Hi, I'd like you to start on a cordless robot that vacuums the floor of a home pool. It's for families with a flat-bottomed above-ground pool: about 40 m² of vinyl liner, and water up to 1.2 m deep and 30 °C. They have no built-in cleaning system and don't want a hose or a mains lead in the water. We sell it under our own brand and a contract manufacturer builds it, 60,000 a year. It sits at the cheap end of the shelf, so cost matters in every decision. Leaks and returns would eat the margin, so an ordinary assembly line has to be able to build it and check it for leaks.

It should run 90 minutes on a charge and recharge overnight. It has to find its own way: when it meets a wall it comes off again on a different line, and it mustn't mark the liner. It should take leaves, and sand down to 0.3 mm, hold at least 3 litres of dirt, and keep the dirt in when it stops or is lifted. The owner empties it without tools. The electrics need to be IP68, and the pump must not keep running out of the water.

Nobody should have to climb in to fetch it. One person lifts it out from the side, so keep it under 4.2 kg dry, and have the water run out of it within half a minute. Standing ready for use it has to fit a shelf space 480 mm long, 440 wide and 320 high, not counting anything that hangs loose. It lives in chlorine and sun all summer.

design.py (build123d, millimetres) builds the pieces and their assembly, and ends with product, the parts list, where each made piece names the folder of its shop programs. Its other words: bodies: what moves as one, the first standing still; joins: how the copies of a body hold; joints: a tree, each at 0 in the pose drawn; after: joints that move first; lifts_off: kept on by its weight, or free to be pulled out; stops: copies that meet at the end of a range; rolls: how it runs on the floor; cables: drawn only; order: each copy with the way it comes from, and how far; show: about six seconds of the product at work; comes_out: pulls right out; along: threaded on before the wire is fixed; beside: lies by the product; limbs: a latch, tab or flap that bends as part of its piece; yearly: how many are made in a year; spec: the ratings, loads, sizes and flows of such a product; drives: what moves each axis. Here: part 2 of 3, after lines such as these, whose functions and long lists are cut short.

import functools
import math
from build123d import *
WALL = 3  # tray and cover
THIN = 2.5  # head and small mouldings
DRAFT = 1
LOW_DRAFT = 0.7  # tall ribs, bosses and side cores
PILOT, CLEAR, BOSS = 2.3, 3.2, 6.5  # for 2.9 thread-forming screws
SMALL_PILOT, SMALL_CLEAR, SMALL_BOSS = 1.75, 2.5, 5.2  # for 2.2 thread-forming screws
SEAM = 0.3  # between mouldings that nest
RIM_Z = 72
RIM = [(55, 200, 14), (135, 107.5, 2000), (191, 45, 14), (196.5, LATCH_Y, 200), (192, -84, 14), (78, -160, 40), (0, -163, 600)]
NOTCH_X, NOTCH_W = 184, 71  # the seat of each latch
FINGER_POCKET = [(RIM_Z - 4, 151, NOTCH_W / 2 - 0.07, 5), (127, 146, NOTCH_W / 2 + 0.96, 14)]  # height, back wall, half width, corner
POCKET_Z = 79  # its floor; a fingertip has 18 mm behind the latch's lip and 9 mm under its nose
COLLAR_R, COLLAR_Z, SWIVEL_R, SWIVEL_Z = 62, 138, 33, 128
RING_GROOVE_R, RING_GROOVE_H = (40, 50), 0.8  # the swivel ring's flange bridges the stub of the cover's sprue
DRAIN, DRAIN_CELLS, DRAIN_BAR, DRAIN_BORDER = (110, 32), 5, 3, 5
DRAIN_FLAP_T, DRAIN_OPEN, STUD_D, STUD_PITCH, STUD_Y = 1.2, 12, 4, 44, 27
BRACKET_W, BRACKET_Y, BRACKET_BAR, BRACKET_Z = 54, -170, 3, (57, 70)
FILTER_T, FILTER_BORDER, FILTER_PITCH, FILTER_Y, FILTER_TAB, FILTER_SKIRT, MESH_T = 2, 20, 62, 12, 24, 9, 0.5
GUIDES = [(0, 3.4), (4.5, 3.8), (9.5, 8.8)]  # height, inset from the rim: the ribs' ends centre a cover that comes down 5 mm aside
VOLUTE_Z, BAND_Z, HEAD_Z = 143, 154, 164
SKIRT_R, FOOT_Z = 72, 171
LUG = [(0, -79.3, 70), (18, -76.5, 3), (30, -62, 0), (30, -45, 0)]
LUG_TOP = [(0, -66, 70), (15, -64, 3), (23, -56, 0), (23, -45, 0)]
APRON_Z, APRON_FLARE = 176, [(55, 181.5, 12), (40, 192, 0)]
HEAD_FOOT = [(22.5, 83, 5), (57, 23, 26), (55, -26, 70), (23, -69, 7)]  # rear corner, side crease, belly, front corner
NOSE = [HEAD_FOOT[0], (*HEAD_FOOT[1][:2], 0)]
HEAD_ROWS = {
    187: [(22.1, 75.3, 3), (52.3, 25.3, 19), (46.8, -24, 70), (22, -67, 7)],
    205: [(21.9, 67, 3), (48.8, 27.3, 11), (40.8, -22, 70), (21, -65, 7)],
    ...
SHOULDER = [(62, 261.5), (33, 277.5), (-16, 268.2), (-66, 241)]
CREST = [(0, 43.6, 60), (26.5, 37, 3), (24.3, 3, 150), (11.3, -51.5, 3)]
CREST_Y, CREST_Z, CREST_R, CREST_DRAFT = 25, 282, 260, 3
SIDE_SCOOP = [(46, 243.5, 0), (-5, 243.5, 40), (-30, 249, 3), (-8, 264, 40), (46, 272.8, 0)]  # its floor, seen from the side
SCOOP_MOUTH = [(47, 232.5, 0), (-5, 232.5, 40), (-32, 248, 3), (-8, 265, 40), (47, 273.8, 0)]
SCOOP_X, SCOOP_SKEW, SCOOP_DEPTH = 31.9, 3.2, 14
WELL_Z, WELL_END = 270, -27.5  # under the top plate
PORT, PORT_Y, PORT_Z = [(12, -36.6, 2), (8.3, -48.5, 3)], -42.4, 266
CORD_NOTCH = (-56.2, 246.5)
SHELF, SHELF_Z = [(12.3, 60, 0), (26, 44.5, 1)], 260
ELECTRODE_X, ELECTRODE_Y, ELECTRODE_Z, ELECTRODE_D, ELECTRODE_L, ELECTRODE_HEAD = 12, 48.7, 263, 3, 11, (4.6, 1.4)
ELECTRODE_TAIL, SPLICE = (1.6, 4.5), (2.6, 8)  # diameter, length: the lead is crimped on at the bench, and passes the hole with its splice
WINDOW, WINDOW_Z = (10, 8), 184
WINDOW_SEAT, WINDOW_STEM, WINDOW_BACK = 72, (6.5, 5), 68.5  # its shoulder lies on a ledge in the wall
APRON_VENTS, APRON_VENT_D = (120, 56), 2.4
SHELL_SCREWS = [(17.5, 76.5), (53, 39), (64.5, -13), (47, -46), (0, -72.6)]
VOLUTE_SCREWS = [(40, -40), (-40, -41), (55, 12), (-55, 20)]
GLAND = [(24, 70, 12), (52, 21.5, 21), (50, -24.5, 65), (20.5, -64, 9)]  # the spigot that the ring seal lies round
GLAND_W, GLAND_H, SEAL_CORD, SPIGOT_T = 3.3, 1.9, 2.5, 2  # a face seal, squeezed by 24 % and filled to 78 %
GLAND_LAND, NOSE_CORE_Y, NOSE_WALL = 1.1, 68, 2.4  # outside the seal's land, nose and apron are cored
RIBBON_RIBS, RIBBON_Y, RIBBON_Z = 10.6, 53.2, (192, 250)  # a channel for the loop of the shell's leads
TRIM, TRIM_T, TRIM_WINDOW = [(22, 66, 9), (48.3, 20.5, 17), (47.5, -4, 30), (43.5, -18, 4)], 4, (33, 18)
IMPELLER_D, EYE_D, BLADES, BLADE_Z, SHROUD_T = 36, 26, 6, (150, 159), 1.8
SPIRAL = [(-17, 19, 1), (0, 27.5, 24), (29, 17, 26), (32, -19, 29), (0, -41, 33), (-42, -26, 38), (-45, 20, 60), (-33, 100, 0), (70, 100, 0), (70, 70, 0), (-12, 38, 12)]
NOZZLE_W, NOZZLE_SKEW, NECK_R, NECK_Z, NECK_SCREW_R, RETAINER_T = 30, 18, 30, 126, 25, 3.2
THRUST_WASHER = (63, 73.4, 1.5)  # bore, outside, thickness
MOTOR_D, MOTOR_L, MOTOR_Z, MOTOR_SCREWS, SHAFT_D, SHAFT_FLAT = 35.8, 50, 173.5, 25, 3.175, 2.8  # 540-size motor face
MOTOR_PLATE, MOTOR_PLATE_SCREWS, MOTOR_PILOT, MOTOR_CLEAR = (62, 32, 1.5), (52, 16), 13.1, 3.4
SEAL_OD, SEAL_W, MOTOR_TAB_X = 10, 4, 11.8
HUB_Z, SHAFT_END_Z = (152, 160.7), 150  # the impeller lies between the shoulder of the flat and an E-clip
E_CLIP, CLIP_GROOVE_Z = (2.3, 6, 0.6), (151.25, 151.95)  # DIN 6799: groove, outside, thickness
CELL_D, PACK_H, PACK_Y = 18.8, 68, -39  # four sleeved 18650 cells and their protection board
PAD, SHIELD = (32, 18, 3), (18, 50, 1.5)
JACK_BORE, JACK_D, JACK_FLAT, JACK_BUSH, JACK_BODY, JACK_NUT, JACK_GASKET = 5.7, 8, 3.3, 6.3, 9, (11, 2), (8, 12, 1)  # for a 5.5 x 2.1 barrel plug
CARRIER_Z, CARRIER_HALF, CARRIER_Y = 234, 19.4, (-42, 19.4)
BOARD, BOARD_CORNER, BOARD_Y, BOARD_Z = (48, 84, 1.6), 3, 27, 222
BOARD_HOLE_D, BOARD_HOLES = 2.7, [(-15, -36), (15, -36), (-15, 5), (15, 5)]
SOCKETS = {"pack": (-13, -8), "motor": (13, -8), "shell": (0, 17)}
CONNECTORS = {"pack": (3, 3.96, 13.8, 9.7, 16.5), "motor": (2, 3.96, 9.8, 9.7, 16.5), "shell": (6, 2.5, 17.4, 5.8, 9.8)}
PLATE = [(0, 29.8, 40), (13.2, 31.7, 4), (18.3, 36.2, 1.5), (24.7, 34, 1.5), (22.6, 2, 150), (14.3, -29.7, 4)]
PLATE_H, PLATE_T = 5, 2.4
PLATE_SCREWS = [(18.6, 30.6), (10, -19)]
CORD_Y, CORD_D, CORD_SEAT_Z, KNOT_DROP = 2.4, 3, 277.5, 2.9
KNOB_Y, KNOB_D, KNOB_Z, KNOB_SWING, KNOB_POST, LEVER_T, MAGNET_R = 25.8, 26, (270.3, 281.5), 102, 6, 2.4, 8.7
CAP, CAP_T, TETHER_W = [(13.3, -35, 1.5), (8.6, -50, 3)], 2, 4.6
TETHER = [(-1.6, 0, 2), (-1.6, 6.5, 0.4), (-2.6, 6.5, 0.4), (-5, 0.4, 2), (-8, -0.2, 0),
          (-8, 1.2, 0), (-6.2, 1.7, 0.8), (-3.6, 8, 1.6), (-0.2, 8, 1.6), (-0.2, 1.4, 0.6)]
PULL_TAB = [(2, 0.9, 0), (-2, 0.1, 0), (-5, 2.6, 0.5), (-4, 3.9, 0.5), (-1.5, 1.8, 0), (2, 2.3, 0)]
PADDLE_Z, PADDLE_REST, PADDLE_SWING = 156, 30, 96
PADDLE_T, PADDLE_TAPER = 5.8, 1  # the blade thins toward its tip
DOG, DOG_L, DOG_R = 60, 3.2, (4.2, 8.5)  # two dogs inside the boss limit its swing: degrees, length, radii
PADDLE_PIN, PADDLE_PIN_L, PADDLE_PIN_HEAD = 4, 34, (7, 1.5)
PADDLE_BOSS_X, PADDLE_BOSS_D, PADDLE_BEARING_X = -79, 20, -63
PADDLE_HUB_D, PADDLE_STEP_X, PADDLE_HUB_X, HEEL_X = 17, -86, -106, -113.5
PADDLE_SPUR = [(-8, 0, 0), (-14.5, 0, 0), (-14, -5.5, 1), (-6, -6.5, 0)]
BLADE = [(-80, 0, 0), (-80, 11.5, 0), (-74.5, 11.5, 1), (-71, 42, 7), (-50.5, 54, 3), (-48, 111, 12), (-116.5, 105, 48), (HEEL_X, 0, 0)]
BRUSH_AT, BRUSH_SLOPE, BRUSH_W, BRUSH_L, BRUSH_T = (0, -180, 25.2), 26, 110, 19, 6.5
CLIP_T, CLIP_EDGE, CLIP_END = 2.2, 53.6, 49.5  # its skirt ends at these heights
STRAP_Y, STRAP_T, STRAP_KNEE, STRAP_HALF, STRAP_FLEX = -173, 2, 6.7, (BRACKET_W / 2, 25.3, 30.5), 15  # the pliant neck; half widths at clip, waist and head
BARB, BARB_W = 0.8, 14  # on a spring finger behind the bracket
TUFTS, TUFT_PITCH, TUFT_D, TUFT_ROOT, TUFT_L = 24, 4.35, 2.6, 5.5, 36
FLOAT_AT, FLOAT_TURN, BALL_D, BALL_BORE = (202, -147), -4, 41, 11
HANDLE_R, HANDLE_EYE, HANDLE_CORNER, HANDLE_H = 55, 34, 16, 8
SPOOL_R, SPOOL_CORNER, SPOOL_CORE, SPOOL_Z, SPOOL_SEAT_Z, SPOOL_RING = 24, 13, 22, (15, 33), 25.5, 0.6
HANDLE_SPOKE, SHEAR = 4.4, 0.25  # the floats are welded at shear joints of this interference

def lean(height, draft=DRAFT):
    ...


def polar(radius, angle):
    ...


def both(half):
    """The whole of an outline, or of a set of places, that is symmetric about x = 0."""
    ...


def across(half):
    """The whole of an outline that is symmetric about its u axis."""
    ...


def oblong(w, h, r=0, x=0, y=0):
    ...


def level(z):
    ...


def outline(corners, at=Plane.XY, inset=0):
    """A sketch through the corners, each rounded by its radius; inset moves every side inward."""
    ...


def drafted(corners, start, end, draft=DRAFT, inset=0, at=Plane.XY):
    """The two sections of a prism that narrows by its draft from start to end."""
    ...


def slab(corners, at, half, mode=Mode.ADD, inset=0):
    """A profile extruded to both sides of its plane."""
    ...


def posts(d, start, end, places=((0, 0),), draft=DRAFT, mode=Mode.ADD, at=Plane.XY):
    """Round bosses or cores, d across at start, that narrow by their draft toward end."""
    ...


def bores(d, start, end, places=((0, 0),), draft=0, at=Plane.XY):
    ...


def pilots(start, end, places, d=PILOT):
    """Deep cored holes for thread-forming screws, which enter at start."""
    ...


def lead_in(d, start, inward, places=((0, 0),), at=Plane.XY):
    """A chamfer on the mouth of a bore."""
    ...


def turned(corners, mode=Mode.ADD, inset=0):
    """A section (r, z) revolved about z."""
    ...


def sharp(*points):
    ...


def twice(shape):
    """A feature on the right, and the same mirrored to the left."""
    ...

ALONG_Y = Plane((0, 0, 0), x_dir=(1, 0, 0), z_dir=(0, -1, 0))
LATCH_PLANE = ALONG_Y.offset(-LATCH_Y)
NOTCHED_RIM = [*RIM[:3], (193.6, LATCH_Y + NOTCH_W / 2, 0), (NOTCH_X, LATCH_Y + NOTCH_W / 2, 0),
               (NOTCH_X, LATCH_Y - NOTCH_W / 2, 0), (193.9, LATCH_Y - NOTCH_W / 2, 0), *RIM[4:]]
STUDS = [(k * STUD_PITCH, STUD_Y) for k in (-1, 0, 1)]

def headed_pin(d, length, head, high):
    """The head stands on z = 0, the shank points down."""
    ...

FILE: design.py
def make_drain_flap():
    """It lies under the sump's floor, z = 0, on three studs that are pulled through.."""
    front, back, r = -DRAIN[1] / 2 - 4, STUD_Y + 5, STUD_D / 2
    with BuildPart() as stud:
        turned(sharp((0, -0.5), (r, -0.5), (r, WALL), (r + 0.7, WALL), (r + 0.7, WALL + 0.6), (1.2, WALL + 2.6), (1, WALL + 7), (0, WALL + 7)))
    with BuildPart() as flap:
        extrude(outline(oblong(DRAIN[0] + 8, back - front, 4, 0, (back + front) / 2)), DRAIN_FLAP_T, dir=(0, 0, -1))
        with Locations(*STUDS):
            add(stud.part)
    return flap.part


FILTER_PLAN = both([RIM[0], (NOTCH_X + 3, 49.5, 20), (NOTCH_X + 3, -87.3, 20), *RIM[5:]])
MESH_PLAN = both([(50, 189, 4), (176, 45.5, 9), (176, -81.5, 9), (74.5, -149, 29), (0, -152, 0)])


def make_filter_frame():
    """Its flange lies on the tray's rim."""
    with BuildPart() as bar:
        slab(both([(4.5, 0, 0), (4.45, FILTER_T, 0), (0.95, FILTER_T, 0), (0.8, GUIDES[-1][0] - 0.1, 0)]), ALONG_Y, 230)
    with BuildPart() as grid:
        add([bar.part.moved(Pos(0, FILTER_Y, 0) * Rot(0, 0, turn) * Pos(k * FILTER_PITCH, 0, 0)) for turn in (0, 90) for k in range(-2, 3)])
        loft([outline(both(NOTCHED_RIM), level(z), inset) for z, inset in GUIDES], ruled=True, mode=Mode.INTERSECT)
        for side in (1, -1):  # the ribs are low under the cover's finger pockets
            dip = sharp((FINGER_POCKET[-1][1] - 12, 10), (FINGER_POCKET[-1][1] - 4, POCKET_Z - WALL - RIM_Z - 0.6), (NOTCH_X, POCKET_Z - WALL - RIM_Z - 0.6), (NOTCH_X, 10))
            slab([(side * x, z, r) for x, z, r in dip], LATCH_PLANE, NOTCH_W / 2 + 6, Mode.SUBTRACT)
    with BuildPart() as frame:
        loft(drafted(both(NOTCHED_RIM), 0, FILTER_T, 20, 1.65), ruled=True)
        loft(drafted(both(NOTCHED_RIM), 0.5, -FILTER_SKIRT, 2.5, WALL + SEAM), ruled=True)
        loft(drafted(both(NOTCHED_RIM), -FILTER_SKIRT, 0, DRAFT, WALL + 2.5), ruled=True, mode=Mode.SUBTRACT)
        loft(drafted(FILTER_PLAN, FILTER_T, 0, DRAFT, FILTER_BORDER), ruled=True, mode=Mode.SUBTRACT)
        add(grid.part)
        loft(drafted(oblong(44, 2.6, 0, 0, FILTER_Y), 1, FILTER_TAB), ruled=True)  # finger tab
        posts(4.4, 1, FILTER_TAB, [(0, FILTER_Y)], LOW_DRAFT)
    return frame.part


def make_filter_mesh():
    with BuildPart() as mesh:
        extrude(outline(MESH_PLAN), MESH_T, dir=(0, 0, 1))
    return mesh.part


# The head: shell, deck and volute

def skirt(start, end, inset=0, lug=False, nose=False, mode=Mode.ADD):
    """The head's plan, drafted from start to end: a circle, with a lug in front and the nozzle behind."""
    with BuildPart(mode=Mode.PRIVATE) as plan:
        posts(2 * (SKIRT_R - inset), start, end)
        for wanted, corners in ((lug, LUG), (nose, NOSE)):
            if wanted:
                loft(drafted(both(corners), start, end, DRAFT, inset), ruled=True)
    return add(plan.part, mode=mode)


def roof(rise=0, mode=Mode.INTERSECT):
    """What lies under the crest's arched top, or under a parallel to it."""
    with Locations(Pos(0, CREST_Y, CREST_Z - CREST_R) * Rot(0, 90, 0)):
        Cylinder(CREST_R + rise, 120, mode=mode)


def roof_z(y, rise=0):
    return CREST_Z - CREST_R + math.sqrt((CREST_R + rise) ** 2 - (y - CREST_Y) ** 2)


SCOOP_PLANE = Plane.YZ.offset(SCOOP_X).rotated((0, 0, -SCOOP_SKEW))


@functools.cache
def side_scoop(wall):
    """The finger scoop in each flank; the room behind it runs straight up."""
    with BuildPart() as scoop:
        if wall:
            loft(drafted(oblong(30, 84, 0, SCOOP_X + 15, 6), 225, 285, -0.6, -wall + 0.3, Plane.XY.rotated((0, 0, -SCOOP_SKEW))), ruled=True)
            split(bisect_by=Plane((SCOOP_X, 0, SIDE_SCOOP[0][1]), z_dir=(0.78, -0.044, 1)).offset(-wall), keep=Keep.TOP)
        else:
            loft([outline(SIDE_SCOOP, SCOOP_PLANE), outline(SCOOP_MOUTH, SCOOP_PLANE.offset(SCOOP_DEPTH))], ruled=True)
    return scoop.part


@functools.cache
def crest_pockets(wall):
    """The well under the top plate, the groove of the cap's tether, the charging port, the sensor shelf and a notch for the cord."""
    with BuildPart() as pockets:
        loft(drafted(both([*CREST[:3], (16.5, WELL_END - 2.3, 3)]), CREST_Z + 6, WELL_Z - wall, DRAFT, 2.2 - wall), ruled=True)
        loft(drafted(both(SHELF), CREST_Z, SHELF_Z - wall, DRAFT, -wall), ruled=True)
        loft(drafted(oblong(4.4, 4, 1, 0, CORD_NOTCH[0]), PORT_Z, CORD_NOTCH[1] - wall, LOW_DRAFT, -0.8 * wall - 0.1), ruled=True)
        if wall:
            loft(drafted(oblong(70, 40, 0, 0, WELL_END - 20), CREST_Z, PORT_Z - wall, DRAFT, -wall), ruled=True)
        else:
            loft(drafted(both(PORT), CREST_Z, PORT_Z, DRAFT, -0.2), ruled=True)
            loft(drafted(oblong(26.4, 4.2, 1, 0, WELL_END - 4.6), CREST_Z, PORT_Z, DRAFT), ruled=True)
    return pockets.part


@functools.cache
def head_body(wall):
    """The skin of the dry housing; with a wall, the room that lies so far inside it."""
    rim = 1.5 * wall
    with BuildPart() as tower:
        rows = [outline(both([(plan[0][0], plan[0][1] - 0.5 * wall, plan[0][2]), *plan[1:]]), level(z), 1.04 * wall) for z, plan in HEAD_ROWS.items()]
        loft([outline(both(HEAD_FOOT), level(FOOT_Z), rim + lean(FOOT_Z - HEAD_Z)), *rows])
        with BuildSketch(Plane.YZ):
            with BuildLine():
                rear, top, middle, front = [(y, z - 1.05 * wall) for y, z in SHOULDER]
                ThreePointArc(top, middle, front)
                Polyline(front, (-90, front[1]), (-90, 300), (rear[0], 300), rear, top)
            make_face()
        extrude(amount=70, both=True, mode=Mode.SUBTRACT)
    with BuildPart() as crest:
        loft(drafted(both(CREST), 242, CREST_Z + 2, CREST_DRAFT, wall - lean(CREST_Z - 242, CREST_DRAFT)), ruled=True)
        roof(-wall)
    with BuildPart() as body:
        if wall:  # inside, the foot's wall runs straight up to the apron
            loft(drafted(both(HEAD_FOOT), FOOT_Z - 1, APRON_FLARE[-1][1], DRAFT, rim + 0.3), ruled=True)
            add(apron(wall), mode=Mode.INTERSECT)
        loft(drafted(both(HEAD_FOOT), HEAD_Z, FOOT_Z, DRAFT, rim), ruled=True)
        add([tower.part, crest.part])
        add([*twice(side_scoop(wall)), crest_pockets(wall)], mode=Mode.SUBTRACT)
    return body.part


@functools.cache
def apron(wall):
    """The low skirt round the dry housing; with a wall, the flooded space under it."""
    r, edge = SKIRT_R - wall, APRON_Z - 1.05 * wall
    flare = [(48, 184 - 1.05 * wall, 0)] if wall else APRON_FLARE
    with BuildPart() as body:
        turned(sharp((0, HEAD_Z - wall), (r + lean(wall), HEAD_Z - wall), (r - lean(edge - HEAD_Z), edge, 0 if wall else 1.5), *flare, (0, flare[-1][1])))
        loft([*drafted(both(LUG), HEAD_Z - wall, APRON_Z - 2 - wall / 2, DRAFT, wall - lean(wall)), outline(both(LUG_TOP), level(186 - wall / 2), wall)], ruled=True)
    return body.part


APRON_HOLES = [(x * APRON_VENTS[0] / 2, y * APRON_VENTS[1] / 2) for x in (1, -1) for y in (1, -1)]


def drains(z):
    """Notches in a lower edge, under the apron's vents."""
    with BuildPart() as notches:
        for x, y in APRON_HOLES:
            loft(drafted(oblong(5, 4, 0, SKIRT_R - 1.2), z, z + 1.2, 5, 0, Plane((0, 0, 0), x_dir=(x, y, 0), z_dir=(0, 0, 1))), ruled=True)
    return notches.part


def window_plug(play=0):
    """The stepped hole of the lamp's window; with a play, the window itself."""
    with BuildPart() as plug:
        loft(drafted(oblong(*WINDOW, 2, 0, WINDOW_Z), -HEAD_FOOT[0][1], -WINDOW_SEAT, 2, play - 0.25, ALONG_Y), ruled=True)
        loft(drafted(oblong(*WINDOW_STEM, 1.5, 0, WINDOW_Z), -WINDOW_SEAT, -WINDOW_BACK, DRAFT, play - 0.1, ALONG_Y), ruled=True)
    return plug.part


WINDOW_FACE = Plane((0, 75.8, WINDOW_Z), z_dir=(0, 1, 0.47))
LEVER_ANGLE = 90 + KNOB_SWING / 2
ELECTRODES = [(-ELECTRODE_X, ELECTRODE_Y), (ELECTRODE_X, ELECTRODE_Y)]


def plate_seat_z(y):
    """Where a screw of the top plate bears."""
    return round(roof_z(y, PLATE_H) - 2.8, 1)


def make_head_shell():
    with BuildPart() as gland:  # the wall over the ring seal
        loft(drafted(both(GLAND), HEAD_Z - 3, APRON_FLARE[-1][1], -0.55, -GLAND_W - GLAND_LAND), ruled=True)
    with BuildPart() as fender:  # the flooded apron, bridged by the bosses of the deck's screws and their webs
        add(apron(THIN))
        add(gland.part, mode=Mode.SUBTRACT)
        bores(BOSS - 0.6, 185, HEAD_Z - 3, both(SHELL_SCREWS[1:]), 0.55)
        for x, y in both(SHELL_SCREWS[1:]):
            radial = Plane((x, y, 0), x_dir=(x, y, 0), z_dir=(0, 0, 1))
            loft(drafted(oblong(30, 2.6), 185, HEAD_Z - 3, 0.55, 0, radial), ruled=True, mode=Mode.SUBTRACT)
    with BuildPart() as channel:  # shallow channel down the rear face
        rows = [(FOOT_Z + 2, HEAD_FOOT[0][1] + 0.4), *[(z, plan[0][1]) for z, plan in HEAD_ROWS.items()]]
        loft([outline(both([(8, y - 1.2, 0), (17, y + 2, 0)]), level(z)) for z, y in rows])
    with BuildPart() as room:  # the dry space is nowhere wider than the deck's spigot
        add(head_body(THIN))
        loft(drafted(both(GLAND), HEAD_Z, CREST_Z, LOW_DRAFT, -0.25), ruled=True, mode=Mode.INTERSECT)
        for x in (-RIBBON_RIBS / 2, RIBBON_RIBS / 2):
            loft(drafted(oblong(2.4, 24, 0, x, RIBBON_Y + 12), *RIBBON_Z[::-1], 0.55), ruled=True, mode=Mode.SUBTRACT)
    with BuildPart() as nose:
        row = min(HEAD_ROWS)
        loft([*drafted(both(HEAD_FOOT), HEAD_Z, FOOT_Z, DRAFT, NOSE_WALL - 0.2), outline(both(HEAD_ROWS[row]), level(row), NOSE_WALL)], ruled=True)
        add(gland.part, mode=Mode.SUBTRACT)
        split(bisect_by=ALONG_Y.offset(-NOSE_CORE_Y), keep=Keep.BOTTOM)
        for x, y in both(SHELL_SCREWS[:1]):
            loft(drafted(oblong(BOSS - 0.8, 20, 0, x, y), row + 1, HEAD_Z - 1, 0.55), ruled=True, mode=Mode.SUBTRACT)
        loft(drafted(oblong(WINDOW[0] + 4, 20, 0, 0, WINDOW_SEAT + 4), row + 1, WINDOW_Z - WINDOW[1] / 2 - 2.5), ruled=True, mode=Mode.SUBTRACT)
    with BuildPart() as shell:
        add([apron(0), head_body(0)])
        add([fender.part, room.part, nose.part, channel.part], mode=Mode.SUBTRACT)
        loft(drafted(both(GLAND), HEAD_Z, HEAD_Z + GLAND_H, DRAFT, -GLAND_W), ruled=True, mode=Mode.SUBTRACT)  # for the ring seal
        pilots(HEAD_Z, HEAD_Z + 11.5, both(SHELL_SCREWS))
        bores(APRON_VENT_D, HEAD_Z, APRON_Z + 6, APRON_HOLES)
        add(drains(HEAD_Z), mode=Mode.SUBTRACT)
        # sensor shelf
        posts(9, SHELF_Z - 1, ELECTRODE_Z + 2, ELECTRODES)
        loft(drafted(oblong(2.4, 11, 0, 0, ELECTRODE_Y), SHELF_Z - 1, ELECTRODE_Z + 3), ruled=True)
        loft(drafted(oblong(36, 1.5, 0, 0, ELECTRODE_Y + 5.4), SHELF_Z - 1, SHELF_Z + 1.5), ruled=True)
        bores(5.2, ELECTRODE_Z + 2, ELECTRODE_Z, ELECTRODES, DRAFT)
        bores(ELECTRODE_D + 0.1, SHELF_Z - THIN - 1, ELECTRODE_Z, ELECTRODES)
        # the rim is cut away for the switch lever, and stops it on both sides
        apex = KNOB_Y - LEVER_T / 2 / math.sin(math.radians(KNOB_SWING / 2))
        x, y = polar(26, 90 - KNOB_SWING / 2)
        loft(drafted(sharp((0, apex), (x, apex + y), (0, apex + 30), (-x, apex + y)), CREST_Z - 6, CREST_Z + 3, -LOW_DRAFT), ruled=True, mode=Mode.SUBTRACT)
        # in the well: the knob's post and the plate's bosses
        posts(KNOB_POST, WELL_Z - 1, KNOB_Z[1] - 2.5, [(0, KNOB_Y)], 0.6)
        bores(2.4, WELL_Z, KNOB_Z[1], [(0, KNOB_Y)])
        for x, y in both(PLATE_SCREWS):
            posts(SMALL_BOSS, WELL_Z - 1, plate_seat_z(y) - PLATE_T, [(x, y)])
            pilots(plate_seat_z(y) - PLATE_T, WELL_Z - 0.5, [(x, y)], SMALL_PILOT)
        loft(drafted(oblong(TETHER_W + 0.6, 5, 0, 0, WELL_END - 1.2), CREST_Z, roof_z(WELL_END) - 2.2), ruled=True, mode=Mode.SUBTRACT)
        # a slot drains the charging port; the socket's hole has a flat
        loft(drafted(oblong(3.4, 8, 0, 0, PORT[1][1] - 3), CREST_Z, PORT_Z), ruled=True, mode=Mode.SUBTRACT)
        with BuildSketch(level(PORT_Z)):
            with Locations((0, PORT_Y)):
                Circle(JACK_D / 2 + 0.1)
            split(bisect_by=Plane.YZ.offset(JACK_FLAT + 0.1), keep=Keep.BOTTOM)
        extrude(amount=-THIN - 1, mode=Mode.SUBTRACT)
        add(window_plug(), mode=Mode.SUBTRACT)
    return shell.part


def make_lamp_window():
    """Smoked plug with a socket for the lamp; it is bonded all round, and the water presses it onto its shoulder."""
    with BuildPart() as window:
        add(window_plug(0.1))
        split(bisect_by=WINDOW_FACE, keep=Keep.BOTTOM)
        bores(3.05, -WINDOW_BACK, -WINDOW_BACK - 4.4, [(0, WINDOW_Z)], at=ALONG_Y)
    return window.part


def make_electrode():
    (head, high), (tail, long) = ELECTRODE_HEAD, ELECTRODE_TAIL
    with BuildPart() as electrode:
        turned(sharp((0, high), (head / 2, high, 0.4), (head / 2, 0), (ELECTRODE_D / 2, 0), (ELECTRODE_D / 2, long + 0.9 - ELECTRODE_L),
                     (tail / 2, long - ELECTRODE_L), (tail / 2, -ELECTRODE_L), (0, -ELECTRODE_L)))
    return electrode.part


def sector(radius, start, end):
    return sharp((0, 0), polar(radius, start), polar(radius, (start + end) / 2), polar(radius, end))


DOGS = [(turn - DOG / 2, turn + DOG / 2) for turn in (0, 180)]  # in degrees from the blade
PLATE_BOSSES = [(x * MOTOR_PLATE_SCREWS[0] / 2, y * MOTOR_PLATE_SCREWS[1] / 2) for x in (1, -1) for y in (1, -1)]
PADDLE_PIN_X = PADDLE_BEARING_X + SEAM
PADDLE_PLANE = Plane.YZ.shift_origin((0, 0, PADDLE_Z))
PACK_PLAN = oblong(2 * CELL_D, 2 * CELL_D, CELL_D / 2, 0, PACK_Y)

def make_deck():
    """Floor of the dry housing and roof of the volute."""
    under = HEAD_Z - THIN
    with BuildPart() as boss:
        posts(PADDLE_BOSS_D, 3 - SKIRT_R, PADDLE_BOSS_X, at=PADDLE_PLANE)
        posts(2 * (SKIRT_R + SEAM), BAND_Z, BAND_Z - 12, draft=-DRAFT, mode=Mode.SUBTRACT)
        bores(2 * (SKIRT_R + SEAM), HEAD_Z, HEAD_Z + 5)
        bores(2 * SKIRT_R - 3, BAND_Z, HEAD_Z)
    tracks = []
    for start, end in DOGS:  # in which the paddle's dogs swing
        track = sector(30, start + PADDLE_REST, end + PADDLE_REST + PADDLE_SWING)
        with BuildPart() as groove:
            posts(2 * DOG_R[1] + 0.6, PADDLE_BOSS_X, PADDLE_BOSS_X + DOG_L, at=PADDLE_PLANE)
            posts(PADDLE_BOSS_D - 5, PADDLE_BOSS_X, -SKIRT_R - 1, at=PADDLE_PLANE)
            posts(2 * DOG_R[0] - 0.5, -SKIRT_R - 1, PADDLE_BOSS_X, mode=Mode.SUBTRACT, at=PADDLE_PLANE)
            loft(drafted(track, PADDLE_BOSS_X, -SKIRT_R, DRAFT, -0.05, PADDLE_PLANE), ruled=True, mode=Mode.INTERSECT)
        tracks.append(groove.part)
    with BuildPart() as bearing:  # of the paddle's pin
        slab([(4.4, under + 1, 0), (-4.4, under + 1, 0), (-4.2, PADDLE_Z - 4.2, 4), (4.2, PADDLE_Z - 4.2, 4)], Plane.YZ.offset(-SKIRT_R + 4), 6)
        loft(drafted(oblong(SKIRT_R + PADDLE_BEARING_X + 1, 20, 0, (PADDLE_BEARING_X - SKIRT_R - 1) / 2), under + 1, BAND_Z - 4, 0.6), ruled=True, mode=Mode.INTERSECT)
    with BuildPart() as deck:
        skirt(HEAD_Z, BAND_Z, 0, True, True)
        skirt(BAND_Z, under, THIN, True, True, Mode.SUBTRACT)
        add(drains(BAND_Z), mode=Mode.SUBTRACT)
        loft(drafted(oblong(NOZZLE_W, 12, 0, 0, HEAD_FOOT[0][1]), BAND_Z, under), ruled=True, mode=Mode.SUBTRACT)
        add([boss.part, bearing.part])
        add(tracks, mode=Mode.SUBTRACT)
        bores(PADDLE_PIN + 0.4, PADDLE_BOSS_X, PADDLE_BEARING_X, at=PADDLE_PLANE)
        # spigot for the ring seal, with a lead-in for the shell, and a rim round the pack
        loft([*drafted(both(GLAND), HEAD_Z, FOOT_Z - 2.5), outline(both(GLAND), level(FOOT_Z - 1), 0.7)], ruled=True)
        loft(drafted(both(GLAND), FOOT_Z - 1, HEAD_Z, DRAFT, SPIGOT_T), ruled=True, mode=Mode.SUBTRACT)
        loft(drafted(PACK_PLAN, HEAD_Z, HEAD_Z + 5, DRAFT, -1.8), ruled=True)
        loft(drafted(PACK_PLAN, HEAD_Z + 5, HEAD_Z, DRAFT, -0.3), ruled=True, mode=Mode.SUBTRACT)
        # one boss grips the shaft seal and centres the motor, whose nose keeps the seal in
        seat, pilot, step, mouth = SEAL_OD / 2 - 0.1, MOTOR_PILOT / 2, HEAD_Z + SEAL_W + 0.6, MOTOR_Z - MOTOR_PLATE[2] - 0.4
        posts(MOTOR_PILOT + 4, HEAD_Z, mouth)
        turned(sharp((0, under), (2.5, under), (2.5, HEAD_Z), (seat, HEAD_Z), (seat, HEAD_Z + SEAL_W), (seat + 0.35, step),
                     (pilot, step), (pilot, mouth - 0.5), (pilot + 0.4, mouth), (0, mouth)), Mode.SUBTRACT)
        posts(BOSS, HEAD_Z, mouth, PLATE_BOSSES)  # they end short, so that the screws clamp the trim weights
        bores(PILOT, HEAD_Z - 0.5, MOTOR_Z, PLATE_BOSSES)
        posts(BOSS + 0.2, under, VOLUTE_Z + THIN, VOLUTE_SCREWS, LOW_DRAFT)
        pilots(VOLUTE_Z + THIN, under, VOLUTE_SCREWS)
        bores(CLEAR, under, HEAD_Z, both(SHELL_SCREWS))
        bores(APRON_VENT_D, under, HEAD_Z, APRON_HOLES)  # let the air out from beside the spiral
    return deck.part


NECK_SCREWS = [polar(NECK_SCREW_R, a) for a in (90, 210, 330)]


def volute_pan(wall, top):
    with BuildPart() as pan:
        skirt(top, VOLUTE_Z + wall, wall)
        turned(sharp((0, VOLUTE_Z + wall), (COLLAR_R - 0.2 * wall, VOLUTE_Z + wall), (SKIRT_R + 10, VOLUTE_Z + 8 + 1.08 * wall), (SKIRT_R + 10, HEAD_Z), (0, HEAD_Z)), Mode.INTERSECT)
        loft(drafted(both(NOSE), top, VOLUTE_Z + wall, DRAFT, wall), ruled=True)
    return pan.part


def make_volute():
    floor, top = VOLUTE_Z + THIN, HEAD_Z - THIN - 0.1
    with BuildPart() as spiral:
        loft(drafted(SPIRAL, floor - 1, top, 0.6, -2.1), ruled=True)
        loft(drafted(SPIRAL, top, floor - 1, 0.6), ruled=True, mode=Mode.SUBTRACT)
        with BuildPart(mode=Mode.PRIVATE) as room:
            add(volute_pan(THIN / 2, BAND_Z))
            skirt(BAND_Z, top, THIN + SEAM, nose=True)
        add(room.part, mode=Mode.INTERSECT)
    with BuildPart() as volute:
        add(volute_pan(0, BAND_Z))
        add(volute_pan(THIN, BAND_Z), mode=Mode.SUBTRACT)
        loft(drafted(oblong(NOZZLE_W, 12, 0, 0, HEAD_FOOT[0][1]), BAND_Z, floor), ruled=True, mode=Mode.SUBTRACT)
        add(spiral.part)
        for x in (-NOZZLE_W / 6, NOZZLE_W / 6):  # vanes that skew the jet, so that it turns the head
            loft(drafted(oblong(1.8, 14, 0.5), floor - 1, top, 0.6, 0, Plane((x, HEAD_FOOT[0][1] - 9, 0)).rotated((0, 0, -NOZZLE_SKEW))), ruled=True)
        slab([(4.7, BAND_Z + 1, 0), (-4.7, BAND_Z + 1, 0), (-4.5, PADDLE_Z - 4.5, 4.2), (4.5, PADDLE_Z - 4.5, 4.2)], Plane.YZ.offset(-SKIRT_R), 5, Mode.SUBTRACT)
        # inlet neck, on which the head swivels
        posts(2 * NECK_R, VOLUTE_Z, NECK_Z, draft=0.6)
        bores(2 * (NECK_R - THIN), NECK_Z, VOLUTE_Z, draft=0.6)
        posts(BOSS, VOLUTE_Z, NECK_Z, NECK_SCREWS)
        pilots(NECK_Z, VOLUTE_Z, NECK_SCREWS)
        bores(EYE_D + 4.6, VOLUTE_Z, floor)
        bores(CLEAR, VOLUTE_Z, floor, VOLUTE_SCREWS)
    return volute.part


def make_swivel_ring():
    """The head turns in its bore, and on land stands on its narrow top face. It lies loose in the cover, to be changed.."""
    bore, low, top = NECK_R + 0.3, SWIVEL_Z + 0.4, COLLAR_Z + 1.6
    (inner, outer), rise = RING_GROOVE_R, RING_GROOVE_H
    groove = [(inner, COLLAR_Z), (inner + rise, COLLAR_Z + rise), (outer - rise, COLLAR_Z + rise), (outer, COLLAR_Z)]
    with BuildPart() as ring:
        turned(sharp((bore + 0.2, low), (SWIVEL_R - 0.7, low), (SWIVEL_R - 0.3, low + 0.6), (SWIVEL_R - 0.15, COLLAR_Z), *groove, (COLLAR_R - 5, COLLAR_Z),
                     (COLLAR_R - 5.1, top), (outer + rise, top), (outer, top + rise), (SWIVEL_R, top + rise), (SWIVEL_R - 0.5, VOLUTE_Z), (bore + 0.4, VOLUTE_Z), (bore, VOLUTE_Z - 0.4)))
    return ring.part


def make_thrust_washer():
    """The head is about weightless in water."""
    bore, outside, thick = THRUST_WASHER
    with BuildPart() as ring:
        with BuildSketch():
            Circle(outside / 2)
        extrude(amount=thick)
        Hole(bore / 2)
    return ring.part


def make_bottom_plate():
    """Keeps the head on the cover, and fingers from the impeller.."""
    with BuildPart() as plate:
        posts(2 * SWIVEL_R + 11, 0, -RETAINER_T)
        seat = THRUST_WASHER[1] / 2 + 0.2
        turned(sharp((seat, 0), (SWIVEL_R + 5.5, 0), (SWIVEL_R + 5.45, 1), (seat + 0.3, 1)))  # rim round the thrust washer
        bores(2 * NECK_SCREW_R - 9, -RETAINER_T, 0, draft=DRAFT)
        for y in (-11, 0, 11):
            loft(drafted(oblong(2 * NECK_SCREW_R - 4, 2, 0, 0, y), 0, -RETAINER_T), ruled=True)
        with PolarLocations(NECK_R - THIN - 1.3, 3, 30):
            Cone(1.1, 1, 2, align=(Align.CENTER, Align.CENTER, Align.MIN))  # pilots in the neck
        bores(CLEAR, -RETAINER_T, 0, NECK_SCREWS)
    return plate.part


def blade_plan(angle):
    """A vane that is swept back for clockwise running."""
    return [(*polar(r, a + angle), c) for r, a, c in ((11.4, 2, 0.5), (14.2, 19, 8), (17.5, 31, 0.4), (17.6, 22.5, 0.4), (15.5, 13.5, 9.6), (12.4, -3.5, 0.5))]


def make_impeller():
    low, top = HUB_Z
    with BuildPart() as impeller:
        posts(IMPELLER_D, BLADE_Z[1], top)
        posts(8, BLADE_Z[1], low)
        for k in range(BLADES):
            loft(drafted(blade_plan(360 * k / BLADES), BLADE_Z[1], BLADE_Z[0] - 0.5, 0.6), ruled=True)
        with BuildSketch(level(top)):  # tight on the flatted shaft
            Circle(SHAFT_D / 2 - 0.015)
            split(bisect_by=Plane.YZ.offset(SHAFT_FLAT - SHAFT_D / 2 - 0.015), keep=Keep.BOTTOM)
        extrude(amount=low - top, mode=Mode.SUBTRACT)
    return impeller.part


def make_impeller_shroud():
    with BuildPart() as shroud:
        r = EYE_D / 2
        top, under = BLADE_Z[0], BLADE_Z[0] - SHROUD_T
        turned(sharp((r, top, 1), (IMPELLER_D / 2, top), (IMPELLER_D / 2 + 0.03, under), (r + 1.6, under), (r + 1.5, VOLUTE_Z + 1), (r - 0.1, VOLUTE_Z + 1)))
        for k in range(BLADES):  # grooves that locate the vanes for welding
            extrude(outline(blade_plan(360 * k / BLADES), level(BLADE_Z[0] - 0.5), 0.05), 1, dir=(0, 0, 1), mode=Mode.SUBTRACT)
    return shroud.part


def make_trim_weight():
    """Bedded in thermal paste, and clamped between the deck and the motor's plate.."""
    with BuildPart() as weight:
        extrude(outline(both(TRIM)), TRIM_T, dir=(0, 0, 1))
        with BuildSketch():
            SlotOverall(*TRIM_WINDOW)
        extrude(amount=TRIM_T, mode=Mode.SUBTRACT)
        with Locations(*PLATE_BOSSES):
            Hole((BOSS + 0.5) / 2)
    return weight.part


def make_motor_plate():
    """Takes the face of a 540-size motor: 13 pilot, two M3 at 25.."""
    with BuildPart() as plate:
        with BuildSketch():
            RectangleRounded(*MOTOR_PLATE[:2], 3)
        extrude(amount=MOTOR_PLATE[2])
        Hole(MOTOR_PILOT / 2)
        with GridLocations(MOTOR_SCREWS, 0, 2, 1):
            Hole(MOTOR_CLEAR / 2)
        with Locations(*PLATE_BOSSES):
            Hole(CLEAR / 2)
    return plate.part


BOARD_PLANE = Plane((0, BOARD_Y, BOARD_Z), x_dir=(-1, 0, 0), z_dir=(0, 1, 0))
CARRIER_FRONT = Plane((0, CARRIER_Y[0], MOTOR_Z), z_dir=(0, 1, -lean(1)))


def make_carrier():
    """A hood over motor and pack, with the board on its back.."""
    front, back = CARRIER_Y
    plan = oblong(2 * CARRIER_HALF, back - front + 20, 0.5, 0, (back + front - 20) / 2)
    with BuildPart() as carrier:
        loft(drafted(plan, CARRIER_Z + 2, MOTOR_Z, -DRAFT, -2), ruled=True)
        loft(drafted(oblong(MOTOR_PLATE[0], MOTOR_PLATE[1] - 2, 3), MOTOR_Z, MOTOR_Z + 2), ruled=True)
        loft(drafted(plan, CARRIER_Z, MOTOR_Z, -DRAFT), ruled=True, mode=Mode.SUBTRACT)
        split(bisect_by=CARRIER_FRONT, keep=Keep.TOP)
        posts(BOSS, back + 1.5 - BOARD_Y, 0, BOARD_HOLES, at=BOARD_PLANE)
        bores(SMALL_PILOT, 0, back + 1.5 - BOARD_Y, BOARD_HOLES, at=BOARD_PLANE)
        bores(30, CARRIER_Z, CARRIER_Z + 2)  # for the motor's leads and its warmth
        bores(CLEAR, MOTOR_Z, MOTOR_Z + 2, PLATE_BOSSES)
    return carrier.part


def make_pack_pad():
    with BuildPart() as pad:
        with BuildSketch():
            RectangleRounded(*PAD[:2], 3)
        extrude(amount=PAD[2])
    return pad.part


def make_pack_shield():
    """Keeps the motor's warmth from the cells.."""
    with BuildPart() as pad:
        with BuildSketch():
            RectangleRounded(*SHIELD[:2], 3)
        extrude(amount=SHIELD[2])
    return pad.part


def pins(socket):
    """Where the ways of a plug lie on the board, from the first on."""
    (u, v), (ways, pitch, *_) = SOCKETS[socket], CONNECTORS[socket]
    return [(u + (k - (ways - 1) / 2) * pitch, v) for k in range(ways)]


def make_board():
    with BuildPart() as board:
        with BuildSketch():
            RectangleRounded(*BOARD[:2], BOARD_CORNER)
        extrude(amount=BOARD[2])
        with Locations(*BOARD_HOLES):
            Hole(BOARD_HOLE_D / 2)
        with Locations(*pins("pack"), *pins("motor")):
            Hole(1.7 / 2)
        with Locations(*[(u - 1.5, v + 3.4) for u, v in (pins("pack")[0], pins("motor")[0])]):  # for the headers' pegs
            Hole(1.45 / 2)
    return board.part


# Top plate, knob, cap and paddle

def make_top_plate():
    with BuildPart() as hollow:
        loft(drafted(both(PLATE), WELL_Z, CREST_Z + 8, 2, 1.6), ruled=True)
        roof(PLATE_H - PLATE_T)
        posts(5, CREST_Z + 8, KNOB_Z[1] + 0.4, [(0, KNOB_Y - 2)], mode=Mode.SUBTRACT)  # keeps the knob down
    with BuildPart() as channel:
        loft(drafted(oblong(9.5, 40, 1, 0, -21), CREST_Z + 8, WELL_Z, 6), ruled=True)
        roof(PLATE_H - 0.9, Mode.SUBTRACT)
    (rear_x, rear_y), (front_x, front_y) = PLATE_SCREWS
    reach = front_x + (rear_x - front_x) * (CORD_Y - front_y) / (rear_y - front_y)
    with BuildPart() as ribs:  # lead the cord's pull from its boss to the screws
        for side in (1, -1):
            strip = sharp(*[(side * (x + u), y) for x, y, u in ((front_x, front_y, 0.8), (rear_x, rear_y, 0.8), (rear_x, rear_y, -0.8), (front_x, front_y, -0.8))])
            loft(drafted(strip, CREST_Z + 3, CORD_SEAT_Z, LOW_DRAFT), ruled=True)
        loft(drafted(oblong(2 * reach, 1.7, 0, 0, CORD_Y), CREST_Z + 3, CORD_SEAT_Z, LOW_DRAFT), ruled=True)
        ends = [(y, plate_seat_z(y) - PLATE_T + 0.1) for y in (front_y, rear_y)]
        slab(sharp(ends[0], (CORD_Y - 5, CORD_SEAT_Z), (CORD_Y + 5, CORD_SEAT_Z), ends[1], (rear_y, CREST_Z + 8), (front_y, CREST_Z + 8)), Plane.YZ, 30, Mode.INTERSECT)
        posts(8.2, CREST_Z + 3, CORD_SEAT_Z, [(0, CORD_Y)])
        roof(PLATE_H - 1.5)
    with BuildPart() as plate:
        loft(drafted(both(PLATE), WELL_Z, CREST_Z + 8, 2, -0.4), ruled=True)
        roof(PLATE_H)
        fillet(plate.faces().sort_by(Axis.Z)[-1].edges(), 0.9)
        roof(0, Mode.SUBTRACT)
        add([hollow.part, channel.part], mode=Mode.SUBTRACT)
        add(ribs.part)
        for x, y in both(PLATE_SCREWS):
            seat = plate_seat_z(y)
            posts(7.2, roof_z(y, PLATE_H) - 1.4, seat - PLATE_T, [(x, y)])
            bores(5, seat + 5, seat, [(x, y)], DRAFT)
            bores(SMALL_CLEAR, seat - PLATE_T, seat, [(x, y)])
        bores(CORD_D + 1, CREST_Z, CREST_Z + 8, [(0, CORD_Y)])
        bores(CORD_D + 1.3, CORD_SEAT_Z, CREST_Z + 1.5, [(0, CORD_Y)], DRAFT)
        extrude(outline(oblong(3.4, 12.5, 1.2, 0, -8.2), level(CREST_Z - 2)), 10, dir=(0, 0, 1), mode=Mode.SUBTRACT)  # air vent of the well
    return plate.part


def make_switch_knob():
    """About its post, with the lever along +x."""
    low, top = KNOB_Z
    r = KNOB_D / 2
    with BuildPart() as knob:
        turned(sharp((0, top), (r - 0.2, top, 0.8), (r, low), (r - 1.5, low), (r - 1.65, top - 2), (5.5, top - 2), (5.35, low), (4.25, low), (4.2, low + 2.4),
                     (KNOB_POST / 2 + 0.15, low + 2.4), (KNOB_POST / 2 + 0.07, top - 2), (0, top - 2)))
        posts(7.6, top - 1, low, [(MAGNET_R, 0)])  # socket of the magnet
        bores(5.1, low, low + 3, [(MAGNET_R, 0)])
        bores(4, low + 3, top - 2, [(MAGNET_R, 0)], DRAFT)
        loft(drafted(oblong(9.5, LEVER_T, 0.6, r + 3.2), CREST_Z - 5.6, CREST_Z + 2.5, LOW_DRAFT), ruled=True)
    return knob.part


TETHER_START = (PLATE[-1][1] - 0.6, roof_z(WELL_END) - 2.1)


def make_port_cap():
    """Plugs the charging port; its tether ends in a bar under the top plate."""
    y, z = TETHER_START
    tether = [(WELL_END + 3, z, 0), *[(y + u, z + v, r) for u, v, r in TETHER], (WELL_END + 3, z + 1.4, 0)]
    tip, top, r = CAP[1][1], roof_z(PORT_Y) + 1, JACK_BORE / 2
    with BuildPart() as stud:
        turned(sharp((0, top), (r + 0.4, top), (r + 0.3, PORT_Z - 1.2), (r - 0.2, PORT_Z - 2.2), (1.1, PORT_Z - 2.2), (0.9, PORT_Z - 1.7), (0.85, PORT_Z + 3), (0, PORT_Z + 3)))
    with BuildPart() as cap:
        extrude(outline(both(CAP), level(PORT_Z)), 20, dir=(0, 0, 1))
        roof(CAP_T)
        roof(0, Mode.SUBTRACT)
        with BuildPart(mode=Mode.PRIVATE) as plug:
            extrude(outline(both(PORT), level(PORT_Z + 3), 0.05), 15, dir=(0, 0, 1))
            extrude(outline(both(PORT), level(PORT_Z + 3), 1.5), 15, dir=(0, 0, 1), mode=Mode.SUBTRACT)
            roof(CAP_T / 2)
        add(plug.part)
        # a hollow stud seals the socket: it is squeezed by a sixth between bore and pin
        with Locations((0, PORT_Y, 0)):
            add(stud.part)
        slab(tether, Plane.YZ, TETHER_W / 2)
        slab(oblong(2.4, 1.4, 0, WELL_END + 1.9, z + 0.7), Plane.YZ, 5)
        slab([(tip + u, roof_z(tip) + v, r) for u, v, r in PULL_TAB], Plane.YZ, TETHER_W / 2)
    return cap.part


def make_paddle():
    """Its pivot is the x axis; the blade lies along +y."""
    face, r = PADDLE_BOSS_X - SEAM, PADDLE_HUB_D / 2
    heel = -90 - PADDLE_REST
    deep = PADDLE_HUB_X + THIN
    dogs, cores = [], []
    for start, end in DOGS:
        with BuildPart() as dog:
            posts(2 * DOG_R[1], face, face + DOG_L, at=Plane.YZ)
            bores(2 * DOG_R[0] + 0.1, face + DOG_L, face, draft=DRAFT, at=Plane.YZ)
            loft(drafted(sector(24, start, end), face, face + DOG_L, DRAFT, 0, Plane.YZ), ruled=True, mode=Mode.INTERSECT)
        with BuildPart() as core:  # the hub is cored between the dogs, whose webs carry the blade
            revolve(outline(sharp((face, 3.7), (deep, 4), (deep, r - 2.5), (face, r - 2))), Axis.X)
            loft(drafted(sector(24, end, start + 180), face, deep, 0.6, 0.05, Plane.YZ), ruled=True, mode=Mode.INTERSECT)
        dogs.append(dog.part)
        cores.append(core.part)
    with BuildPart() as paddle:
        loft([outline(BLADE, level(side * PADDLE_T / 2).rotated((-side * PADDLE_TAPER, 0, 0)), abs(side) * 0.08) for side in (-1, 0, 1)], ruled=True)
        revolve(outline([(face, 0, 0), (face, PADDLE_BOSS_D / 2, 0), (PADDLE_STEP_X, PADDLE_BOSS_D / 2 - 0.1, 1.2), (PADDLE_STEP_X - 0.3, r, 0),
                         (PADDLE_HUB_X + 0.1, r - 0.1, 0.6), (PADDLE_HUB_X, 0, 0)]), Axis.X)
        # the heel hangs below the pivot, and catches a stop, only while the blade lies back
        fan = [(0, 0, 0), (*polar(r - 0.2, heel), 0), (*polar(r + 1.1, heel + 30), 8), (*polar(r + 1.1, heel + 90), 8), (r - 0.2, 0, 0)]
        with BuildPart(mode=Mode.PRIVATE) as catch:
            slab(fan, Plane.YZ.offset(PADDLE_HUB_X), 10)
            loft(drafted(oblong(PADDLE_HUB_X + 2 - HEEL_X, 40, 0, (HEEL_X + PADDLE_HUB_X + 2) / 2 + 0.2), 0, -r - 1), ruled=True, mode=Mode.INTERSECT)
            loft(drafted(oblong(4.6, 20, 0, PADDLE_HUB_X - 2.3, 10), -r - 1, -PADDLE_T / 2), ruled=True, mode=Mode.SUBTRACT)
        with BuildPart(mode=Mode.PRIVATE) as spur:
            slab(PADDLE_SPUR, Plane.YZ.offset(PADDLE_STEP_X), 5)
            loft(drafted(oblong(3.4, 40, 0, PADDLE_STEP_X + 2.5), 0, -r), ruled=True, mode=Mode.INTERSECT)
        add([catch.part, spur.part, *dogs])
        add(cores, mode=Mode.SUBTRACT)
        bores(2.8, face + DOG_L, PADDLE_HUB_X + 1.5, [(side * (DOG_R[0] + 2), 0) for side in (1, -1)], 0.55, Plane.YZ)
        # it is pressed on until the pin's tip meets a step, which sets its end play
        bores(PADDLE_PIN - 0.1, face, PADDLE_PIN_X - PADDLE_PIN_L, at=Plane.YZ)
        bores(PADDLE_PIN - 1.8, PADDLE_PIN_X - PADDLE_PIN_L, deep, draft=DRAFT, at=Plane.YZ)
        lead_in(PADDLE_PIN + 0.2, face, -1, at=Plane.YZ)
    return paddle.part


def make_paddle_pin():
    """Its tip is knurled to 4.2, and bites 0.3 into the paddle.."""
    return headed_pin(PADDLE_PIN, PADDLE_PIN_L, *PADDLE_PIN_HEAD)


# Brush and floats

BRUSH_PLANE = Plane(BRUSH_AT, x_dir=(1, 0, 0), z_dir=(0, *polar(1, 90 + BRUSH_SLOPE)))
TUFT_PLACES = [(k - (TUFTS - 1) / 2) * TUFT_PITCH for k in range(TUFTS)]
BRUSH_PLAN = both([(STRAP_HALF[2] + 2.5, 0, 2), (41, -4.5, 20), (BRUSH_W / 2, -6, 1.5), (BRUSH_W / 2, -BRUSH_L, 1.5)])


def on_brush(s, n, r=0):
    """The side view of a point that lies s down the brush and n in front of it."""
    point = BRUSH_PLANE.from_local_coords((0, -s, n))
    return point.Y, point.Z, r


STRAP_FRONT, STRAP_BACK = (on_brush(side * 0.6 - STRAP_KNEE, side * STRAP_T / 2, 10 - side * STRAP_T / 2) for side in (1, -1))
GATE_PAD = on_brush(BRUSH_L - TUFT_ROOT - 3.6, -BRUSH_T / 2)  # under the neck's fill
GUSSET = [on_brush(1, -BRUSH_T / 2), on_brush(0, -BRUSH_T / 2), on_brush(-BRUSH_T / 2, 0), on_brush(1, 0)]  # under the neck's foot


def strap_y(z):
    """The front face of the neck, where it hangs straight from the clip."""
    return STRAP_Y + (STRAP_FRONT[0] - STRAP_Y) * (BRACKET_Z[0] - z) / (BRACKET_Z[0] - STRAP_FRONT[1])


def barb_window():
    return drafted(oblong(BARB_W + 2, 2.2, 0, 0, BRACKET_Y + BRACKET_BAR - 0.35), BRACKET_Z[1] + 3, BRACKET_Z[0] - BARB - 0.2, 0.6)


def make_brush_clip():
    """Hooks over the tray's bracket."""
    bar, (low, top) = BRACKET_Y + BRACKET_BAR, BRACKET_Z
    hook = [(bar + 2.3, top + 2.6, 1.5), (BRACKET_Y - 2.6, top + 2.6, 3), (BRACKET_Y - 3, 63, 6), (BRACKET_Y - 5.2, 58, 1.5),
            *sharp((strap_y(CLIP_END) - CLIP_T, CLIP_END), (strap_y(CLIP_END), CLIP_END), (STRAP_Y, low), (BRACKET_Y - 0.18, low), (BRACKET_Y - 0.04, top), (bar + 2.35, top))]
    with BuildPart() as clip:
        slab(hook, Plane.YZ, BRACKET_W)
        loft(drafted(oblong(BRACKET_W, 500), CLIP_END - 1, top + 3), ruled=True, mode=Mode.INTERSECT)
        for side in (1, -1):  # a tab in the middle of its lower edge, and a notch at each end of its top
            slab(sharp((side * 11, CLIP_EDGE), (side * 40, CLIP_EDGE), (side * 40, CLIP_END - 1), (side * 7, CLIP_END - 1)), ALONG_Y.offset(-STRAP_Y), 4, Mode.SUBTRACT)
            loft(drafted(oblong(10, 6, 0.5, side * (BRACKET_W / 2 + 0.7), bar + 2), top + 3, top - 1), ruled=True, mode=Mode.SUBTRACT)
        loft(drafted(oblong(BRACKET_W - 9, 2.2, 0, 0, bar + 1.25), top + 0.5, low - 3.5, 0.6), ruled=True)
        loft(barb_window(), ruled=True, mode=Mode.SUBTRACT)
        for side in (1, -1):  # slits free the spring finger
            loft(drafted(oblong(1.6, 6, 0, side * (BARB_W / 2 + 2.2), bar + 1.25), low - 4, top - 0.1, 0.6), ruled=True, mode=Mode.SUBTRACT)
        # the barb is ramped on both sides: the brush goes on with 12 N and comes off with 20 N
        slab(sharp((bar + 0.9, low + 0.7), (bar - BARB, low - BARB), (bar - BARB, low - BARB - 0.3), (bar + 0.9, low - 3.4)), Plane.YZ, BARB_W / 2)
    return clip.part


def brush_pocket():
    """The hollow under the head, which the neck fills.."""
    back = -BRUSH_T / 2
    with BuildPart() as pocket:
        loft(drafted(BRUSH_PLAN, back, STRAP_T / 2, DRAFT, 2.2), ruled=True)
        loft(drafted(oblong(2 * STRAP_HALF[2], 4, 0, 0, -2), back, STRAP_T / 2), ruled=True)
        loft(drafted(oblong(200, 2 * (TUFT_ROOT + 1.2), 0, 0, -BRUSH_L), -back, back), ruled=True, mode=Mode.SUBTRACT)
    return pocket.part


def make_brush_head():
    """Lying flat; the bristles leave toward -y."""
    with BuildPart() as brush:
        loft(drafted(BRUSH_PLAN, -BRUSH_T / 2, BRUSH_T / 2, 2), ruled=True)
        fillet(brush.faces().sort_by(Axis.Z)[-1].edges(), 0.8)
        add(brush_pocket(), mode=Mode.SUBTRACT)
        bores(TUFT_D - 0.1, BRUSH_L, BRUSH_L - TUFT_ROOT, [(x, 0) for x in TUFT_PLACES], at=ALONG_Y)
    return brush.part


def make_brush_neck():
    """A rubber strap, moulded onto clip and head with the curve that it has in use; the bristles just touch the floor, and give way to it."""
    top, (clip, waist, head) = BRACKET_Z[0], STRAP_HALF
    with BuildPart() as neck:
        slab([(STRAP_Y, top, 0), STRAP_FRONT, on_brush(1, STRAP_T / 2), on_brush(1, -STRAP_T / 2), STRAP_BACK, (STRAP_Y + STRAP_T, top, 0)], Plane.YZ, head)
        slab(GUSSET, Plane.YZ, head)
        slab(both([(clip, top + 1, 0), (clip, CLIP_EDGE, 0), (waist, 35, 14), (head - 0.2, BRUSH_AT[2] + 1, 0), (head - 0.2, 0, 0)]), ALONG_Y.offset(-STRAP_Y), 20, Mode.INTERSECT)
        with Locations(BRUSH_PLANE):
            add(brush_pocket())
        posts(4, GATE_PAD[1] + 1.3, GATE_PAD[1] - 1.3, [(0, GATE_PAD[0])], 3)
    return neck.part


def make_tuft():
    """A straight bunch of nylon bristles: it leaves its hole along -y, and spreads."""
    rows = [(0, TUFT_D, TUFT_D, 1.25), (10, 3.9, 2.8, 1), (TUFT_L, TUFT_PITCH - 0.1, 2.2, 1)]
    with BuildPart() as tuft:
        loft([outline(oblong(w, h, r), ALONG_Y.offset(s)) for s, w, h, r in rows], ruled=True)
        posts(TUFT_D, 0.3, -TUFT_ROOT, draft=0, at=ALONG_Y)
    return tuft.part


def triangle(reach, corner, r):
    """Three flat corners, so far from the middle, one toward +y."""
    return [(*tuple(Vector(side * corner / 2, reach).rotate(Axis.Z, angle))[:2], r) for angle in (0, 120, 240) for side in (1, -1)]


HANDLE_OPENING = [(*polar(HANDLE_EYE, a), 5.5) for a in (90, 210, 330)]


def make_float_handle():
    """A floating triangle for the pole's hook, with a spool for spare cord; the knot bears on a web in the spool's core."""
    plan, (low, top), r = triangle(HANDLE_R, HANDLE_CORNER, 3), SPOOL_Z, SPOOL_CORE / 2
    with BuildPart() as groove:
        loft(drafted(plan, 0, HANDLE_H - 2.4, 8, 2), ruled=True)
        loft(drafted(HANDLE_OPENING, HANDLE_H, -1, DRAFT, -3.4), ruled=True, mode=Mode.SUBTRACT)
    with BuildPart() as spoke:  # it runs from the core, and on as a rib through the corner of the frame
        slab(sharp((r - 2, low + 1.8), (15.9, low + 1.8), (HANDLE_EYE + 2, HANDLE_H - 0.4), (HANDLE_R - 1.9, HANDLE_H - 2), (HANDLE_R - 1.9, 0),
                   (HANDLE_EYE - 8, 0, 6), (r + 2, low - 10, 6), (r - 2, low - 9)), ALONG_Y, 3)
        loft(drafted(oblong(2 * HANDLE_R, HANDLE_SPOKE), low + 2, -1, LOW_DRAFT), ruled=True, mode=Mode.INTERSECT)
    with BuildPart() as handle:
        loft([*drafted(plan, 0, 1.5), outline(plan, level(HANDLE_H - 1.2), 0.7), outline(plan, level(HANDLE_H), 2)], ruled=True)
        loft(drafted(HANDLE_OPENING, 0, HANDLE_H), ruled=True, mode=Mode.SUBTRACT)
        add(groove.part, mode=Mode.SUBTRACT)
        turned(sharp((r - 2.6, low - 9), (r - 0.1, low - 9), (r + 0.2, low), (16, low), (15.9, low + 2), (r + 0.2, low + 2), (r, top - 2), (r - 1.9, top - 2),
                     (r - 1.95, SPOOL_SEAT_Z + THIN), (2.2, SPOOL_SEAT_Z + THIN), (2.3, SPOOL_SEAT_Z), (r - 2.9, SPOOL_SEAT_Z, 1.5)))
        with PolarLocations(0, 3, 90):
            add(spoke.part)
    return handle.part


def make_spool_flange():
    """A rounded triangle; its weld carries none of the cord's pull."""
    top, r = SPOOL_Z[1], SPOOL_CORE / 2 - 1.9 + SHEAR
    with BuildPart() as flange:
        loft(drafted([(*polar(SPOOL_R + SPOOL_CORNER, a), SPOOL_CORNER) for a in (90, 210, 330)], top - 2, top, 3), ruled=True)
        fillet(flange.faces().sort_by(Axis.Z)[-1].edges(), 0.8)
        turned(sharp((0, top + SPOOL_RING), (8.4, top + SPOOL_RING), (8.8, top), (r, top - 2), (r - 0.03, top - 3.6), (r - 0.6, top - 4.4), (0, top - 4.4)))
        turned(sharp((0, top + SPOOL_RING), (7, top + SPOOL_RING), (5, top - 1.4), (2.2, top - 1.4), (2.3, top - 3), (r - 2.2, top - 3), (r - 2, top - 4.4), (0, top - 4.4)), Mode.SUBTRACT)
        for angle in (210, 330):  # cleats for the cord
            cleat = sharp((SPOOL_R - 6, 0.6), (SPOOL_R + 1, 2), (SPOOL_R + 1, -2), (SPOOL_R - 6, -0.6))
            extrude(outline(cleat, level(top - 3).rotated((0, 0, angle))), 4, dir=(0, 0, 1), mode=Mode.SUBTRACT)
    return flange.part


def float_half(tongue):
    """Half of the ball, with a tube for the cord; the halves meet at two shear joints, and the horn bears beside each: on the skin, and on the tube's floor."""
    r, bore = BALL_D / 2, BALL_BORE / 2
    with BuildPart() as half:
        with BuildSketch(Plane.XZ):
            with BuildLine():
                pole, inner = math.sqrt(r ** 2 - bore ** 2), math.sqrt((r - 2.2) ** 2 - (bore + 2) ** 2)
                RadiusArc((r, 0), (bore, pole), -r)
                RadiusArc((r - 2.2, 0), (bore + 2, inner), 2.2 - r)
                Polyline((bore, pole), (bore - 0.3, 1.8), (2.05, 1.8), (2, 0), (bore + 1.6, 0), (bore + 2, inner))
                Line((r, 0), (r - 2.2, 0))
            make_face()
        revolve(axis=Axis.Z)
        if tongue:
            turned(sharp((r - 2.2, 0), (r - 1.1 + SHEAR, 0), (r - 1.15 + SHEAR, -1), (r - 1.25, -1.5), (r - 2.15, -1.5)))
            turned(sharp((bore + 0.75 - SHEAR, 0), (bore + 1.6, 0), (bore + 1.55, -1.5), (bore + 0.9, -1.5), (bore + 0.8 - SHEAR, -1)))
        else:
            turned(sharp((r - 3, 0), (r - 1.1, 0), (r - 1.15, 1.6), (r - 3, 1.6)), Mode.SUBTRACT)
            turned(sharp((bore + 0.75, 0), (bore + 2.5, 0), (bore + 2.5, 1.6), (bore + 0.8, 1.6)), Mode.SUBTRACT)
    return half.part


def make_ball_top():
    return float_half(True)


def make_ball_bottom():
    return float_half(False)


# Bought parts

def pan_screw(d, length, head, high, pointed=True):
    """Pan head with a cross recess; the head bears on z = 0."""
    tip = [(d / 2, 0.8 * d - length, 0), (0.1 * d, -length, 0)] if pointed else [(d / 2, 0.36 - length, 0), (d / 2 - 0.36, -length, 0)]
    with BuildPart() as screw:
        turned([(0, high, 0), (0.3 * head, high, 0), (head / 2, 0.6 * high, 0), (head / 2, 0, 0), (d / 2, 0, 0), *tip, (0, -length, 0)])
        for plane in (Plane.XZ, Plane.YZ):
            slab(sharp((-0.28 * head, high), (-0.1 * head, 0.35 * high), (0.1 * head, 0.35 * high), (0.28 * head, high)), plane, 0.06 * head, Mode.SUBTRACT)
    return screw.part


def tapping_screw(d, length):
    return pan_screw(d, length, round(1.9 * d, 1), round(0.83 * d, 2))


def make_motor():
    """540-size can; its face lies on z = 0 and its shaft points down."""
    with BuildPart() as motor:
        r = MOTOR_D / 2
        turned(sharp((SHAFT_D / 2 + 0.02, -4.5), (6.5, -4.5), (6.5, 0), (r, 0, 0.9), (r, MOTOR_L - 7), (r - 0.5, MOTOR_L - 7), (r - 0.5, MOTOR_L), (6.5, MOTOR_L), (6.5, MOTOR_L + 3),
                     (0, MOTOR_L + 3), (0, 6), (SHAFT_D / 2 + 0.02, 6)))
        with Locations((-MOTOR_TAB_X, 0, MOTOR_L + 3), (MOTOR_TAB_X, 0, MOTOR_L + 3)):
            Box(0.4, 3.6, 6)
        with Locations((0, r, 14), (0, -r, 14)):
            Box(12, 4, 12, mode=Mode.SUBTRACT)
        bores(3, 0, 4.5, [(-MOTOR_SCREWS / 2, 0), (MOTOR_SCREWS / 2, 0)])
    return motor.part


def make_motor_shaft():
    end = SHAFT_END_Z - MOTOR_Z
    with BuildPart() as shaft:
        posts(SHAFT_D, end, 5.5, draft=0)
        with Locations((SHAFT_FLAT - SHAFT_D / 2 + 1, 0, end)):
            Box(2, 4, 2 * (HUB_Z[1] + 0.05 - SHAFT_END_Z), mode=Mode.SUBTRACT)
        low, top = (z - MOTOR_Z for z in CLIP_GROOVE_Z)
        turned(sharp((E_CLIP[0] / 2, low), (3, low), (3, top), (E_CLIP[0] / 2, top)), Mode.SUBTRACT)
    return shaft.part

def make_e_clip():
    groove, outside, thick = E_CLIP
    with BuildPart() as clip:
        add(washer(groove, outside, thick))
        extrude(outline(across([(0, 0.97, 0), (outside / 2, 1.09, 0)])), thick, dir=(0, 0, 1), mode=Mode.SUBTRACT)
    return clip.part


def make_shaft_seal():
    """Its lip faces the water below."""
    r, out = SHAFT_D / 2, SEAL_OD / 2
    with BuildPart() as seal:
        turned(sharp((out - 0.2, 0), (out, 0.3), (out, SEAL_W), (r + 0.5, SEAL_W), (r + 0.5, 2.4), (r - 0.05, 1.1), (r + 0.5, 0.3), (r + 1.4, 0.3), (r + 1.4, 2.8), (out - 1, 2.8), (out - 1, 0)))
    return seal.part


def make_ring_seal():
    """A round ring, as it lies stretched by 2 % round the deck's spigot."""
    path = outline(both(GLAND), inset=-SEAL_CORD / 2).outer_wire()
    with BuildPart() as ring:
        with BuildSketch(Plane(path @ 0, z_dir=path % 0)):
            Circle(SEAL_CORD / 2)
        sweep(path=path)
    return ring.part


def o_ring(bore, cord):
    with BuildPart() as ring:
        Torus((bore + cord) / 2, cord / 2)
    return ring.part
